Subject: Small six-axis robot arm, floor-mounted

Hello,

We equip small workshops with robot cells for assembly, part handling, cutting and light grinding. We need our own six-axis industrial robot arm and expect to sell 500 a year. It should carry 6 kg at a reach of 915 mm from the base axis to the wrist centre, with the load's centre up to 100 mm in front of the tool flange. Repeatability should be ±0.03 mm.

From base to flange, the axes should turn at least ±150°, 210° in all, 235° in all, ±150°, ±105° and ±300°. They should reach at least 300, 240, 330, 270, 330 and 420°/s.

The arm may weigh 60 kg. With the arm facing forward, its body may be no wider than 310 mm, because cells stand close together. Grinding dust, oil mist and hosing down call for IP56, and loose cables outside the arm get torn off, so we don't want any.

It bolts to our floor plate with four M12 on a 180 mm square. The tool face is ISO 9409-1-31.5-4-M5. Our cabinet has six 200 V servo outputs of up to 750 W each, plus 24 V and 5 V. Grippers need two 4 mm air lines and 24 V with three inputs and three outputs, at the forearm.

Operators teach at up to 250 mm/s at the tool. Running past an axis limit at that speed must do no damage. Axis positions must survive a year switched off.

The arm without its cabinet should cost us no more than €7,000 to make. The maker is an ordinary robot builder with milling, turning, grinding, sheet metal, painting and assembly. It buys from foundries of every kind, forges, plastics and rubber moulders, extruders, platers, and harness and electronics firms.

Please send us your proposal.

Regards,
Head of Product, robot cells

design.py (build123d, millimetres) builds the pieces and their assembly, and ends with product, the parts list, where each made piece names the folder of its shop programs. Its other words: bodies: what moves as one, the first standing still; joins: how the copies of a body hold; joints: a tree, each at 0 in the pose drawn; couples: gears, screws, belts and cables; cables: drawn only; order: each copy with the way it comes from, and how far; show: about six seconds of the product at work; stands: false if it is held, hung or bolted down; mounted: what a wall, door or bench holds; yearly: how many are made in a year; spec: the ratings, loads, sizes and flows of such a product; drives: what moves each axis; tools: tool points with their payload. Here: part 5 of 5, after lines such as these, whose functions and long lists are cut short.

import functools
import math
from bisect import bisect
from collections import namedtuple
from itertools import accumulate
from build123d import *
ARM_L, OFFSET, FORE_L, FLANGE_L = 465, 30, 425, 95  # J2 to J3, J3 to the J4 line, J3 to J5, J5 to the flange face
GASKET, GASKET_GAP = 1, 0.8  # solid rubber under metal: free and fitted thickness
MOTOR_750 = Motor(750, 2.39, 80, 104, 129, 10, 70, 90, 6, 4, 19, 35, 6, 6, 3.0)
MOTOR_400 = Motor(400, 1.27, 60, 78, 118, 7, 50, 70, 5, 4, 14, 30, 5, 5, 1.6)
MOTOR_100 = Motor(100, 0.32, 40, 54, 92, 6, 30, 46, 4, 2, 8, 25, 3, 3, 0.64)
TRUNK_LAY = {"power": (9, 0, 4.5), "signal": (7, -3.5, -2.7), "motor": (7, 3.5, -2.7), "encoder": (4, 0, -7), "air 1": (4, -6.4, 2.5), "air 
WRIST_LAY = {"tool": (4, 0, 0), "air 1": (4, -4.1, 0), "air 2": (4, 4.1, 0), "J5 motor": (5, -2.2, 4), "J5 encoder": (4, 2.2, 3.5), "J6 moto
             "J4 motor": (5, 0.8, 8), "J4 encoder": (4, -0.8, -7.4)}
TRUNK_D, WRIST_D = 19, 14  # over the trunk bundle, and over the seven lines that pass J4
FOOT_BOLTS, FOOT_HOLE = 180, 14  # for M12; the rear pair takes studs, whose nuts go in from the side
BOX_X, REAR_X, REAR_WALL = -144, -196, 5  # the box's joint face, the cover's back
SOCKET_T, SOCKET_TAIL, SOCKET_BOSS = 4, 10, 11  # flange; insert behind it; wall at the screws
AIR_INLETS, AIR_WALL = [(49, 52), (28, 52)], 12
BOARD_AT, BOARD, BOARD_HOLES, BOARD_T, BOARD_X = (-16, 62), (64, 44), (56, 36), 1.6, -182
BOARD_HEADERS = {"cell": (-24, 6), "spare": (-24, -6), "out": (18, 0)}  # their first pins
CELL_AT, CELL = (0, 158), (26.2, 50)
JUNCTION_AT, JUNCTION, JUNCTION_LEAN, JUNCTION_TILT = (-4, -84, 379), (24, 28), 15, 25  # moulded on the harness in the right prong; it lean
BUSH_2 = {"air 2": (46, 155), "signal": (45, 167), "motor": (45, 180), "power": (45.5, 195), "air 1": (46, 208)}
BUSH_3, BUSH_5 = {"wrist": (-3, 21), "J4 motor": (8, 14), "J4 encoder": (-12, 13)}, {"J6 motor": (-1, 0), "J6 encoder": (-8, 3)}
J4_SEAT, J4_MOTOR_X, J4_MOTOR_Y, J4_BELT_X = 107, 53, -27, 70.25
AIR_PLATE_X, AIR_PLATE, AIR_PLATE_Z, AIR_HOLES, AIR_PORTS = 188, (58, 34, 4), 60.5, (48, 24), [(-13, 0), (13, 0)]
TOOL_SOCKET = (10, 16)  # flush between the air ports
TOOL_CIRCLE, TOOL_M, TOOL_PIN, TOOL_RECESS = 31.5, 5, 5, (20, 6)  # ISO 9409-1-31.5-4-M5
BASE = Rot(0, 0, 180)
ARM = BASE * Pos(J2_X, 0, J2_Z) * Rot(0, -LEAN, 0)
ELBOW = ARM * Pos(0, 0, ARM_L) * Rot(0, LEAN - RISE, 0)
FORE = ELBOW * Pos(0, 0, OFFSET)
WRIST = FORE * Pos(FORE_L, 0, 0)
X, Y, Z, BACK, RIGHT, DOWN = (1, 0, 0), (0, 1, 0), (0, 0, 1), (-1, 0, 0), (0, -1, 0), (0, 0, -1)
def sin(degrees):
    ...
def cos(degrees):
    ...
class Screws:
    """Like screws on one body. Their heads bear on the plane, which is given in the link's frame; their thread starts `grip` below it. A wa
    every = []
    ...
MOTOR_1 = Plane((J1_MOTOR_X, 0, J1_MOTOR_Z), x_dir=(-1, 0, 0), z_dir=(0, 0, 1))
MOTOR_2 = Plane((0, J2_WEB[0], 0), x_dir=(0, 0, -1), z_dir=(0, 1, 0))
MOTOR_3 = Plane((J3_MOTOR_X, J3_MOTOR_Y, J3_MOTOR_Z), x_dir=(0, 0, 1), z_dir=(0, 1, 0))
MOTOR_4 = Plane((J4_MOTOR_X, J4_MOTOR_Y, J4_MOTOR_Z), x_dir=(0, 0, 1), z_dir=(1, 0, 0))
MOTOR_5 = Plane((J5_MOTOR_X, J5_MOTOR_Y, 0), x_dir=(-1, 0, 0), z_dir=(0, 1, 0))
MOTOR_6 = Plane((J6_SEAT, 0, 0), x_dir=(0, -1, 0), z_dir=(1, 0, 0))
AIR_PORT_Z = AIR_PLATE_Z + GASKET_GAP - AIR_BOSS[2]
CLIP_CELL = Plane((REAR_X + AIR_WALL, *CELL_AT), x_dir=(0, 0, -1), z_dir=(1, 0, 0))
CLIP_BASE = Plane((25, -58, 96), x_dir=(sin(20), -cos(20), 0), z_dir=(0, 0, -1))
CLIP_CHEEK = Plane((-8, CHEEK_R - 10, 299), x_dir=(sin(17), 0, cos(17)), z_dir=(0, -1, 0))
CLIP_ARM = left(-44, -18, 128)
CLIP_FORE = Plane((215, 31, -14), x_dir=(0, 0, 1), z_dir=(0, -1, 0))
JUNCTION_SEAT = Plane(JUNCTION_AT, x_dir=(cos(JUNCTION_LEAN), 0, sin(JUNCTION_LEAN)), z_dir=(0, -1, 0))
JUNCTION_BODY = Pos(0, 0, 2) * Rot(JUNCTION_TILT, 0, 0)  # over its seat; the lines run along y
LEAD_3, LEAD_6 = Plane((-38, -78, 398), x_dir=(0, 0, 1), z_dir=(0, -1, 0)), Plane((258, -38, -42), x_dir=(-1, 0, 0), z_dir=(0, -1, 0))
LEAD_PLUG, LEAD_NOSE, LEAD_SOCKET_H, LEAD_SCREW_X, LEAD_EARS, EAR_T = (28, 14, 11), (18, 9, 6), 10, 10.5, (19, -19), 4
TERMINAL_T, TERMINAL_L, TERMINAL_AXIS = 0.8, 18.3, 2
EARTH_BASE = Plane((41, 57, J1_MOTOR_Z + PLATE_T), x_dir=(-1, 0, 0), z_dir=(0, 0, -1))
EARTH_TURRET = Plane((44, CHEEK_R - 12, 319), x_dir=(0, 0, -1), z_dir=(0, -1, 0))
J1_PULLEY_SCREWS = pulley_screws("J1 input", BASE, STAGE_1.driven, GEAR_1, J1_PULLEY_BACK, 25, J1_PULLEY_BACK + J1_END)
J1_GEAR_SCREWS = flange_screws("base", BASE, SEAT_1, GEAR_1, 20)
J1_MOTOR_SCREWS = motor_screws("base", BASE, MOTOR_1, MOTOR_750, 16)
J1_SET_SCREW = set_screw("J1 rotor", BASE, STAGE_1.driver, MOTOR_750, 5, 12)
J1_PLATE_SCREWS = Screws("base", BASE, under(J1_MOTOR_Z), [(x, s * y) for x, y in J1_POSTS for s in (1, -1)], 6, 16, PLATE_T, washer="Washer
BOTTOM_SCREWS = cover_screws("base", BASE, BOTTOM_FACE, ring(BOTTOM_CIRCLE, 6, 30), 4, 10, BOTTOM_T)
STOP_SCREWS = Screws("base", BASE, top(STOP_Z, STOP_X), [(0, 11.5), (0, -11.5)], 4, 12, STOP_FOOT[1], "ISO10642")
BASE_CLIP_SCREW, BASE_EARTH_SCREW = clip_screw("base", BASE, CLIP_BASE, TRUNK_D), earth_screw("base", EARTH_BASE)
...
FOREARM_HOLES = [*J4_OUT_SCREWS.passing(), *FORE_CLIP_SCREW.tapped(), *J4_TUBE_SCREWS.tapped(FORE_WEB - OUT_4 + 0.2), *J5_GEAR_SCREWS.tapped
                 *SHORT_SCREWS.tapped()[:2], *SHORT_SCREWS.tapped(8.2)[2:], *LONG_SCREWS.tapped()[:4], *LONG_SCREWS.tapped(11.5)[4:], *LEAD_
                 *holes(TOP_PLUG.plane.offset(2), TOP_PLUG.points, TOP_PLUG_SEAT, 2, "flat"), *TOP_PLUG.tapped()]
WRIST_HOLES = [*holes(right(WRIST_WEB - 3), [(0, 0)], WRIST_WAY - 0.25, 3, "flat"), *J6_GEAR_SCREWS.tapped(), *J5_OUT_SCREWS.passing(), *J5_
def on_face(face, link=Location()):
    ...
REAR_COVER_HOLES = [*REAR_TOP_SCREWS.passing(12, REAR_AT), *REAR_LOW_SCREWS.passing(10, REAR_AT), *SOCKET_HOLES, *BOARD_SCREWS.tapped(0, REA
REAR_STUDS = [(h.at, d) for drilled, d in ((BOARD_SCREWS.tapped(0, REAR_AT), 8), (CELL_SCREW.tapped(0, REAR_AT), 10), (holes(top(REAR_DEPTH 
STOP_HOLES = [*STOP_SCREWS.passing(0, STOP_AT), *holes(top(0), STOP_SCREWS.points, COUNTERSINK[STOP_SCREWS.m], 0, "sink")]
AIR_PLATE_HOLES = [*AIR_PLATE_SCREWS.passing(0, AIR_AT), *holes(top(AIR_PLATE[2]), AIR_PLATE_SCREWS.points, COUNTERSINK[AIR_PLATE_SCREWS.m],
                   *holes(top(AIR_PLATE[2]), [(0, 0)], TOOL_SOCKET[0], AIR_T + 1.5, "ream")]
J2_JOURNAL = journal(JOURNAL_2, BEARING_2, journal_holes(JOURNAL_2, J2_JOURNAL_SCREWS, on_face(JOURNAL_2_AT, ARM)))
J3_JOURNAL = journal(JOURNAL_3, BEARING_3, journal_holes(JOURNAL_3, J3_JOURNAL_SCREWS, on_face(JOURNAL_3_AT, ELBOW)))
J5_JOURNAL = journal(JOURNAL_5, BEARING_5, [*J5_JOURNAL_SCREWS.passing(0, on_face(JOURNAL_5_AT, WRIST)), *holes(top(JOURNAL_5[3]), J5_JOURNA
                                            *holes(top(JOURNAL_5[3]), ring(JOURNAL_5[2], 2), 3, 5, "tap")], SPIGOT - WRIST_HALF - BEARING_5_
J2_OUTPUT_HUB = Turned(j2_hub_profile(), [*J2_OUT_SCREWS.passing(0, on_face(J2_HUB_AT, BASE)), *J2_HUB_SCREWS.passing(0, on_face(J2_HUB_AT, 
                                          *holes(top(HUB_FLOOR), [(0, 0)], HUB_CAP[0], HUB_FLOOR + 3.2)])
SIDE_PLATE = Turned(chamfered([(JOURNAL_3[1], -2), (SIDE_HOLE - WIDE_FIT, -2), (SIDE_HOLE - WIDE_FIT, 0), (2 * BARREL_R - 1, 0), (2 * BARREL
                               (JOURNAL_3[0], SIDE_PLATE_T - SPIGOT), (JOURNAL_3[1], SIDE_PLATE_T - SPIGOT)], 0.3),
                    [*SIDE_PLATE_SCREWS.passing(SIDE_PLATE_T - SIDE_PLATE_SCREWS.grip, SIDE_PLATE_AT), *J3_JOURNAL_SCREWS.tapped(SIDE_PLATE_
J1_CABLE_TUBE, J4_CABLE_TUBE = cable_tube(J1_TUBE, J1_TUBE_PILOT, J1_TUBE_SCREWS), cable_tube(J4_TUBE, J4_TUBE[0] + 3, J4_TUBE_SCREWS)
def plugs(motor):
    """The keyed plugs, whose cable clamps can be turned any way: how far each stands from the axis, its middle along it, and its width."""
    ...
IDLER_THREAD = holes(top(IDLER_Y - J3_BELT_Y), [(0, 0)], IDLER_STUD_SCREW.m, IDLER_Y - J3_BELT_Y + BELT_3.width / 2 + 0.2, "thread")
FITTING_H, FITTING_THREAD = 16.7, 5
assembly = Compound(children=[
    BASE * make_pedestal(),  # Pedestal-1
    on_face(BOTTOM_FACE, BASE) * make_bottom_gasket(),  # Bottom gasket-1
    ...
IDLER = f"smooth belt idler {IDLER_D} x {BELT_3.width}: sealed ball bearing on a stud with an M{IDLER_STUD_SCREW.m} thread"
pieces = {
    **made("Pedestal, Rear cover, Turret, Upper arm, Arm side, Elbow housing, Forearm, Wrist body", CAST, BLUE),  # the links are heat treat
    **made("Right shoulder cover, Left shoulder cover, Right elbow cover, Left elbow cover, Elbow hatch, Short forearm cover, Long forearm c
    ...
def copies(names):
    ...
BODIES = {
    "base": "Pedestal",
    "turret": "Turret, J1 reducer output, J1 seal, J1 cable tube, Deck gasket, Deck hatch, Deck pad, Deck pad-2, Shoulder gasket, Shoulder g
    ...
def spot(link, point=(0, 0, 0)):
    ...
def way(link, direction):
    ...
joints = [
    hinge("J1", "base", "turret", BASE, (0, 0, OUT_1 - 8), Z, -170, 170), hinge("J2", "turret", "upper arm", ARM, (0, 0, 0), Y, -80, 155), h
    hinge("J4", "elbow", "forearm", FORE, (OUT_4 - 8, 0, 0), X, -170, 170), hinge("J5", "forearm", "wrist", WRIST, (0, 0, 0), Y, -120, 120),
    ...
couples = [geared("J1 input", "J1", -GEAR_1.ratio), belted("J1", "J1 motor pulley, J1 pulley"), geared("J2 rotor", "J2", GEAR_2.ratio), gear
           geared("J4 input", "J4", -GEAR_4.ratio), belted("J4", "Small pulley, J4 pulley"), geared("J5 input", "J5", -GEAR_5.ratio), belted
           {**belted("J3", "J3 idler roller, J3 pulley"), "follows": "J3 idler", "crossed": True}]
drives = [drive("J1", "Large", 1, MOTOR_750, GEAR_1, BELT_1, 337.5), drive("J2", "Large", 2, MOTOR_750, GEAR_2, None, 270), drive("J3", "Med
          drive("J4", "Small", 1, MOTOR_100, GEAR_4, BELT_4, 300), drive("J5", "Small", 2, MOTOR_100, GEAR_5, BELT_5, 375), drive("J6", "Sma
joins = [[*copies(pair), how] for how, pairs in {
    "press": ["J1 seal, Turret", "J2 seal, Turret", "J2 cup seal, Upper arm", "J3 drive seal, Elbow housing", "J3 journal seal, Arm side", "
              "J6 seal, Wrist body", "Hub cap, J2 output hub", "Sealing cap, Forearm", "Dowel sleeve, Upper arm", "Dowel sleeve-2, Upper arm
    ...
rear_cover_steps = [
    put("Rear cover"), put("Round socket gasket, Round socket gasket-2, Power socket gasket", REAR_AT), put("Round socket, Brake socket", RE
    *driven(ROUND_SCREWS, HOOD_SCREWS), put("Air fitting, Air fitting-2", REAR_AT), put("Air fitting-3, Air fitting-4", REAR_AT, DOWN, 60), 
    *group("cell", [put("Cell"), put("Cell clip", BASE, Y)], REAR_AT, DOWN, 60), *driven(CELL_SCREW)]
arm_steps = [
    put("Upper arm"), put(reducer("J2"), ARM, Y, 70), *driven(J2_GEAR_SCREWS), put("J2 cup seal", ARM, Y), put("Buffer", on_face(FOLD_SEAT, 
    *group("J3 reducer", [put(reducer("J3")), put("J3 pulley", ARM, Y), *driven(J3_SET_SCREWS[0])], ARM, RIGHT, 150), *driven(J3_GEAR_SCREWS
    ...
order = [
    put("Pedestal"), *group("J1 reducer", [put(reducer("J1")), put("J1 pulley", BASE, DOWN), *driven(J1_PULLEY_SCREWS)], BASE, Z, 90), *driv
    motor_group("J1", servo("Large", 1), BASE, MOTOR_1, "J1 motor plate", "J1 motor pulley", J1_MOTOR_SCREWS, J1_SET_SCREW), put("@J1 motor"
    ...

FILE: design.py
# Electrics. The cabinet is left out: it holds the six drivers, the 24 V and 5 V supplies, and the stop circuit, whose contactors cut the drivers' bus and the brakes' 24 V.
#   Motor rails: six three-phase outputs, 200 V, fused in the cabinet, on 18 poles of the power socket. Each driver has its own limits, continuous and peak, so that its reducer keeps within its rating:
#     J1 3.4 and 8.9 A, J2 4.1 and 10 A (0.75 mm2); J3 2.6 and 6 A (0.5 mm2); J4 1.1 and 2.5 A, J5 1.1 and 2.4 A, J6 0.6 and 2.1 A (0.25 mm2). The cores have 300 V ETFE insulation, under a screen.
#   Brake rail: 24 V, 2.1 A in all (0.42 A at J1 and J2, 0.35 A at J3, 0.3 A at J4 to J6). Each brake has its own output and its own pair of poles in the brake socket; the brake lead takes
#     the six pairs across to the motor leads. With the drives off, a selector and a hold-to-run button on the cabinet release one brake at a time.
#   Encoder rail: 5 V, 0.6 A in all, and an RS-485 pair from each encoder to its driver, on 24 poles of the upper round socket, whose keys and insert are not those of the brake socket below it.
#   Tool lines: 24 V, 1 A, with three inputs and three outputs, on eight more poles of the brake socket; the tool lead takes them to the signal trunk, and they end in the tool socket.
#   Back-up rail: 3.6 V, 0.6 mA, from the cell through the battery board's resistor and diode to the encoder leads at the upper round socket: 1.6 years switched off. The new cell is plugged
#     into the board's spare header before the old one comes off, so that it is changed with the cabinet off, the three plugs out, and the rear cover drawn back on its service loops.
#   Earth: 2.5 mm2 from the power socket's PE terminals to a post in the pedestal and one in the turret; the other links have it from their motors' PE cores.
#   J1 and J2 have a motor lead and an encoder lead each. The power and signal trunks run to the junction under the right elbow cover, and from there two leads go to each of J3 to J6.
#   Those of J3 and J6 pass a lead plug: three phases, PE and the brake's pair on six of its poles, and the encoder's 5 V, data and back-up pairs on the other six.
#   Two air tubes run from the rear cover to the air plate.
# The harness is laid in three steps; its ends are crimped tails, which go into their sockets and plugs once they are through.
#   On the bench, the junction is screwed and the trunk tied into the open arm side, with the trunk's tails coiled in the hub. The J3 motor's leads, plugged on before it went in, come up the prong as the halves close.
#   With the arm in the turret, the tails come out through the right cheek, pass the J2 journal and bush, and follow a draw cord, laid before the deck hatch is shut, into the pedestal. They are tied there from below.
#   The upper end is drawn through J3 and J4, and tied under the long cover. The J6 motor's leads, plugged on before it went in, come out through the J5 journal; its bush is slit, and closes round them.
# It is held on both sides of every joint and runs free between: J1 from the pedestal's tie to the cheek's, J2 from there in a bow to its bush, J3 from the junction in a bow to its bush,
# J4 from there to the forearm's tie, and J5 from the lead plug in a bow under the long cover to its bush.
# In these free stretches the electric lines have no jacket: their fine-stranded cores, 1.6 across at most, lie greased in a braided screen and sleeve. The air tubes are soft polyurethane
ORANGE, GREEN, GREY, AIR, EARTH = "#d86a1c rubber", "#2f8a4a rubber", "#808080 rubber", "#58a8e8 plastic", "#b5c42a plastic"
SOCKET_X, FITTING_X, HEADER_X = REAR_X - GASKET_GAP + SOCKET_TAIL, REAR_X + AIR_WALL + FITTING_H, BOARD_X + BOARD_T + 7
SPLICE = on_face(JUNCTION_SEAT, ARM) * JUNCTION_BODY
Corner = namedtuple("Corner", "body at bend", defaults=[0])


def leg(body, link, *points):
    return [Corner(body, Vector(spot(link, p))) for p in points]


def cable(d, finish, route):
    """Each corner is rounded to its bundle's radius, and to three diameters at least."""
    ways = [(b.at - a.at).normalized() for a, b in zip(route, route[1:])]
    through = [(route[0].body, route[0].at, ways[0])]
    for (body, at, bend), a, b in zip(route[1:], ways, ways[1:]):
        t = max(bend, 3 * d) * math.tan(math.radians(a.get_angle(b)) / 2)
        through += [(body, at - a * t, a), (body, at + b * t, b)] if t > 0.5 else [(body, at, b)]
    return {"d": d, "finish": finish, "through": [[body, [round(v, 2) for v in p], [round(v, 4) for v in w]] for body, p, w in [*through, (route[-1].body, route[-1].at, ways[-1])]]}


def laid(lay, line, route, link):
    """The corners of one line of a bundle. The route starts along the link's y, where the lay gives the line's x and z."""
    _, u, v = lay[line]
    ways, offset, bend = [(b.at - a.at).normalized() for a, b in zip(route, route[1:])], Vector(way(link, (u, 0, v))), 3 * max(d for d, *_ in lay.values())
    beside = []
    for (body, at, _), a, b in zip(route, ways[:1] + ways, ways + ways[-1:]):
        mitre = offset.dot(b) / (1 + a.dot(b))
        beside.append(Corner(body, at + offset - a * mitre, bend))
        offset -= (a + b) * mitre
    return beside


def tied(body, link, tie, d, *along):
    return leg(body, on_face(tie, link), *[(0, y, d / 2 + 1.5) for y in along])


def plugged(body, link, plane, motor, part, side, *reach):
    """The last corner of a lead, and its end on one side of a motor's plug."""
    r, z, w = plugs(motor)[part]
    return leg(body, on_face(plane, link), *[Vector(r - 3, 0, z) + Vector(side) * ((3 if side == X else w / 2) + out) for out in (*reach, 0)])


def in_base(*points):
    return leg("base", BASE, *points)


def from_cover(y, z, reach, x=SOCKET_X):
    return in_base((x, y, z), (x + reach, y, z))


def looped(y, z, reach, *loop, x=SOCKET_X):
    """From the rear cover through a service loop, which lies below the J1 belt."""
    return [*from_cover(y, z, reach, x), *in_base(*loop)]


def to_terminal(body, post, *reach):
    return leg(body, on_face(post, BASE), *[(TERMINAL_L + out, 0, TERMINAL_AXIS) for out in (*reach, 0)])


def through_bush_2(line, *levels):
    r, angle = BUSH_2[line]
    return leg("upper arm", ARM, *[(r * sin(angle), y, r * cos(angle)) for y in levels])


# The middles of the three bundles
LANE = BASE * Pos(0, -64, 86) * Rot(0, 0, -90) * Rot(0, 150, 0)
TRUNK = [*leg("base", LANE, (0, -80, 0), (0, -25, 0)), *tied("base", BASE, CLIP_BASE, TRUNK_D, 18, -53), *in_base((62, 30, 57), (-1, 4, 71)),
         *leg("turret", BASE, (-2, 5, 280), (29, -48, 262)), *tied("turret", BASE, CLIP_CHEEK, TRUNK_D, -27, 39), *leg("turret", BASE, (-45, -96, 336), (-41, -111, 400))]
DOWN_THE_ARM = [*leg("upper arm", SPLICE, (0, -JUNCTION[1] / 2, 0), (0, -26, 0)), *leg("upper arm", ARM, (0, -78, 328), (17, -61, 301), (-3, -48, 262)),
                *tied("upper arm", ARM, CLIP_ARM, TRUNK_D, 35, -10)]
UP_THE_ARM = [*leg("upper arm", SPLICE, (0, JUNCTION[1] / 2, 0), (0, 37, 0)), *leg("upper arm", ARM, (-35, -101, 442), (-40, -100, 466)),
              *leg("elbow", ELBOW, *[(BUSH_3["wrist"][0], y, BUSH_3["wrist"][1]) for y in (-99, -13)], (33, -9, OFFSET), (59, 0, OFFSET)), *leg("forearm", FORE, (155, 0, 0)),
              *tied("forearm", FORE, CLIP_FORE, WRIST_D, 20, -8)]


def trunk(line):
    return laid(TRUNK_LAY, line, TRUNK, LANE)


def wrist(line):
    return laid(WRIST_LAY, line, UP_THE_ARM, SPLICE)


def to_junction(line, start, bow, outside, inside, *round_the_motor):
    """From the rear cover up the trunk, through the J2 bush, and round the J2 motor."""
    return [*start, *trunk(line), *leg("turret", BASE, bow), *through_bush_2(line, outside, inside), *leg("upper arm", ARM, *round_the_motor), *laid(TRUNK_LAY, line, DOWN_THE_ARM, SPLICE)[::-1]]


def from_lead_plug(body, link, face, across, reach, *points):
    return [*leg(body, on_face(face, link), *[(-LEAD_PLUG[0] / 2 - out, across, LEAD_PLUG[2] / 2) for out in (0, reach)]), *leg(body, link, *points)]


def to_j4(line, *levels):
    x, z = BUSH_3[line]
    return [*wrist(line)[:4], *leg("elbow", ELBOW, *[(x, y, z) for y in levels])]


def to_air_plate(line, x, z, low, *points):
    """Turns back and up from the forearm's tie."""
    return [*wrist(line), *leg("forearm", FORE, *points, (AIR_PLATE_X + x, 0, low), (AIR_PLATE_X + x, 0, z))]


def to_lead_socket(line, point, along):
    return [*wrist(line), *leg("forearm", FORE, point), *leg("forearm", on_face(LEAD_6, FORE), *[(along, 0, -LEAD_SOCKET_H - out) for out in (5, 0)])]


def to_j6(line, across, reach, *points):
    """From its plug it passes under the J5 motor, and bows under the long cover."""
    x, z = BUSH_5[line]
    return [*from_lead_plug("forearm", FORE, LEAD_6, across, reach, *points), *leg("wrist", WRIST, (x, -63, z))]


def cell_lead(finish, s):
    x, y, z = CLIP_CELL.origin.X + CELL[0] / 2 + 1.5, BOARD_AT[0] + BOARD_HEADERS["cell"][0] + 1.25 + 1.25 * s, BOARD_AT[1] + BOARD_HEADERS["cell"][1]
    return cable(1.5, finish, in_base((x, -CELL[1] / 2, CELL_AT[1] - 2 * s), (x, -36, CELL_AT[1] - 2 * s), (-165, -66 + s, 140), (-167, -61 + s, 85), (-158, y, z), (HEADER_X, y, z)))


AIR_TOP, SOCKET_TOP = AIR_PORT_Z - FITTING_H, AIR_PLATE_SCREWS.plane.origin.Z - TOOL_SOCKET[1]
cables = [
    cable(7, ORANGE, [*looped(-28, 104, 17, (-161, -17, 72), (-148, 5, 16), (-166, 52, 61)), *plugged("base", BASE, MOTOR_1, MOTOR_750, "motor", X, 20)]),  # J1 motor
    cable(4, GREEN, [*looped(40, 134, 22, (-109, 56, 110), (-43, 76, 80), (-106, 30, 39)), *plugged("base", BASE, MOTOR_1, MOTOR_750, "encoder", RIGHT, 16)]),  # J1 encoder
    cable(6, GREY, [*from_cover(32, 90, 21), *from_cover(-28, 120, 21)[::-1]]),  # brakes

    cable(4, GREY, [*from_cover(44, 90, 15), *from_cover(44, 142, 15)[::-1]]),  # tool lines
    cable(9, ORANGE, to_junction("power", looped(-49, 104, 22, (-142, 19, 63), (-133, 15, 22), (-123, -23, 25)), (5, -124, 370), -111, -55, (-22, -30, -48), (-54, -19, -11), (-19, -36, 108))),
    cable(7, GREEN, to_junction("signal", looped(31, 141, 19, (-160, 25, 91), (-175, -9, 29), (-164, -42, 30)), (24, -119, 324), -112, -53, (38, -20, -46), (51, -20, 10), (-23, -25, 103))),
    # J2's motor and encoder leads
    cable(7, ORANGE, [*looped(-47, 118, 16, (-140, 41, 94), (-127, 33, 61), (-110, -45, 70)), *trunk("motor"), *leg("turret", BASE, (10, -120, 352)),
                      *through_bush_2("motor", -118, MOTOR_2.origin.Y + plugs(MOTOR_750)["motor"][1] - 5)]),
    cable(4, GREEN, [*looped(36, 149, 4, (-110, 67, 122), (-107, 52, 113), (-123, 0, 103), (-142, -60, 92)), *trunk("encoder"), *leg("turret", BASE, (44, -97, 330)),
                     *leg("upper arm", BASE, (67, -111, 366)), *plugged("upper arm", ARM, MOTOR_2, MOTOR_750, "encoder", RIGHT, 5)]),
    cable(5, ORANGE, [*from_lead_plug("upper arm", ARM, LEAD_3, -3, 4, (-29, -70, 348)), *plugged("upper arm", ARM, MOTOR_3, MOTOR_400, "motor", DOWN, 3)]),  # J3 motor
    cable(4, GREEN, [*from_lead_plug("upper arm", ARM, LEAD_3, 3, 3, (-33, -79, 355)), *plugged("upper arm", ARM, MOTOR_3, MOTOR_400, "encoder", DOWN, 8)]),  # J3 encoder
    cable(5, ORANGE, [*to_j4("J4 motor", -108), *plugged("elbow", ELBOW, MOTOR_4, MOTOR_100, "motor", Y)]),
    cable(4, GREEN, [*to_j4("J4 encoder", -78, J4_MOTOR_Y), *plugged("elbow", ELBOW, MOTOR_4, MOTOR_100, "encoder", Z)]),
    cable(5, ORANGE, [*wrist("J5 motor"), *leg("forearm", FORE, (233, 20, -10)), *plugged("forearm", FORE, MOTOR_5, MOTOR_100, "motor", X, 12)]),
    cable(4, GREEN, [*wrist("J5 encoder"), *leg("forearm", FORE, (236, 18, -14)), *plugged("forearm", FORE, MOTOR_5, MOTOR_100, "encoder", X, 16)]),
    cable(5, ORANGE, to_lead_socket("J6 motor", (234, 24, -21), 3.5)), cable(4, GREEN, to_lead_socket("J6 encoder", (237, 26, -17), -3.5)),
    cable(5, ORANGE, [*to_j6("J6 motor", 3, 6, (291, -47, -39), (321, -55, -25), (365, -60, 25), (392, -63, -1)), *plugged("wrist", WRIST, MOTOR_6, MOTOR_100, "motor", X)]),
    cable(4, GREEN, [*to_j6("J6 encoder", -3, 4, (325, -63, -22), (336, -57, 4), (365, -60, 31), (394, -63, 6)),
                     *leg("wrist", WRIST, (BUSH_5["J6 encoder"][0], -25, BUSH_5["J6 encoder"][1])), *plugged("wrist", WRIST, MOTOR_6, MOTOR_100, "encoder", Z, 8)]),
    cable(4, GREY, to_air_plate("tool", 0, SOCKET_TOP, 12, (246, 22, -14), (246, 20, 14))),
    cable(4, AIR, [*to_junction("air 1", looped(*AIR_INLETS[0], 3, (-119, 50, 51), (-121, 34, 54), (-171, -78, 82), x=FITTING_X), (4, -116, 371), -101, -52, (-45, -33, -16), (-42, -34, 31), (-32, -36, 93)),
                   *to_air_plate("air 1", AIR_PORTS[0][0], AIR_TOP, 12, (238, 25, -11), (238, 29, 15))]),
    cable(4, AIR, [*to_junction("air 2", looped(*AIR_INLETS[1], 6, (-85, 59, 62), (-83, 46, 41), (-126, -5, 42), x=FITTING_X), (42, -110, 330), -106, -50, (44, -43, -17), (44, -40, 15), (-10, -34, 112)),
                   *to_air_plate("air 2", AIR_PORTS[1][0], AIR_TOP, -18, (238, 20, -18), (238, -7, -20))]),
    cable(3, EARTH, [*looped(-39, 140, 48, (-166, 81, 75), (-151, 78, 80), (-15, 52, 128)), *to_terminal("base", EARTH_BASE, 12)]),
    cable(3, EARTH, [*looped(-39, 98, 4, (-128, -23, 68), (-164, 22, 109), (-155, 23, 123)), *trunk("earth")[:8], *leg("turret", BASE, (38, -89, 283)), *to_terminal("turret", EARTH_TURRET)]),
    cell_lead("red rubber", -1), cell_lead("black rubber", 1),
    cable(2, "black rubber", [*from_cover(BOARD_AT[0] + BOARD_HEADERS["out"][0] + 1.25, BOARD_AT[1] + BOARD_HEADERS["out"][1], 10, HEADER_X), *from_cover(32, 133, 10)[::-1]]),  # back-up
]

show = [{"move": {"J1": -60, "J2": 55, "J3": -10, "J5": 55}, "seconds": 1.2}, {"move": {"J2": 72, "J3": -14, "J5": 42, "J6": 90}, "seconds": 0.6},
        {"move": {"J1": 20, "J2": 15, "J3": -35, "J4": 90, "J5": -60, "J6": 270}, "seconds": 1.3}, {"move": {"J1": 115, "J2": 55, "J3": -10, "J4": 0, "J5": 55, "J6": -90}, "seconds": 1.4},
        {"move": {"J2": 72, "J3": -14, "J5": 42}, "seconds": 0.5}, {"move": {"J1": 0, "J2": 0, "J3": 0, "J5": 0, "J6": 0}, "seconds": 1.4}]

product = {
    "name": "Six-axis industrial robot arm, 6 kg, 915 mm", "yearly": 500, "pieces": pieces,
    "bodies": {name: copies(members) + [copy for s in Screws.every if s.body == name for copy in s.names + s.washers] for name, members in BODIES.items()},
    "joins": joins, "joints": joints, "couples": couples, "drives": drives, "order": order, "cables": cables, "show": show,
    "tools": [{"on": "Tool flange-1", "at": spot(WRIST, (FLANGE_L, 0, 0)), "payload_kg": 6}], "stands": False, "mounted": ["Pedestal-1"],
    "spec": {"grams": 60000, "ip": 56, "mates": [["Tool flange-1", f"PCD {TOOL_CIRCLE}"], ["Pedestal-1", f"holes {FOOT_BOLTS}"]]},
}
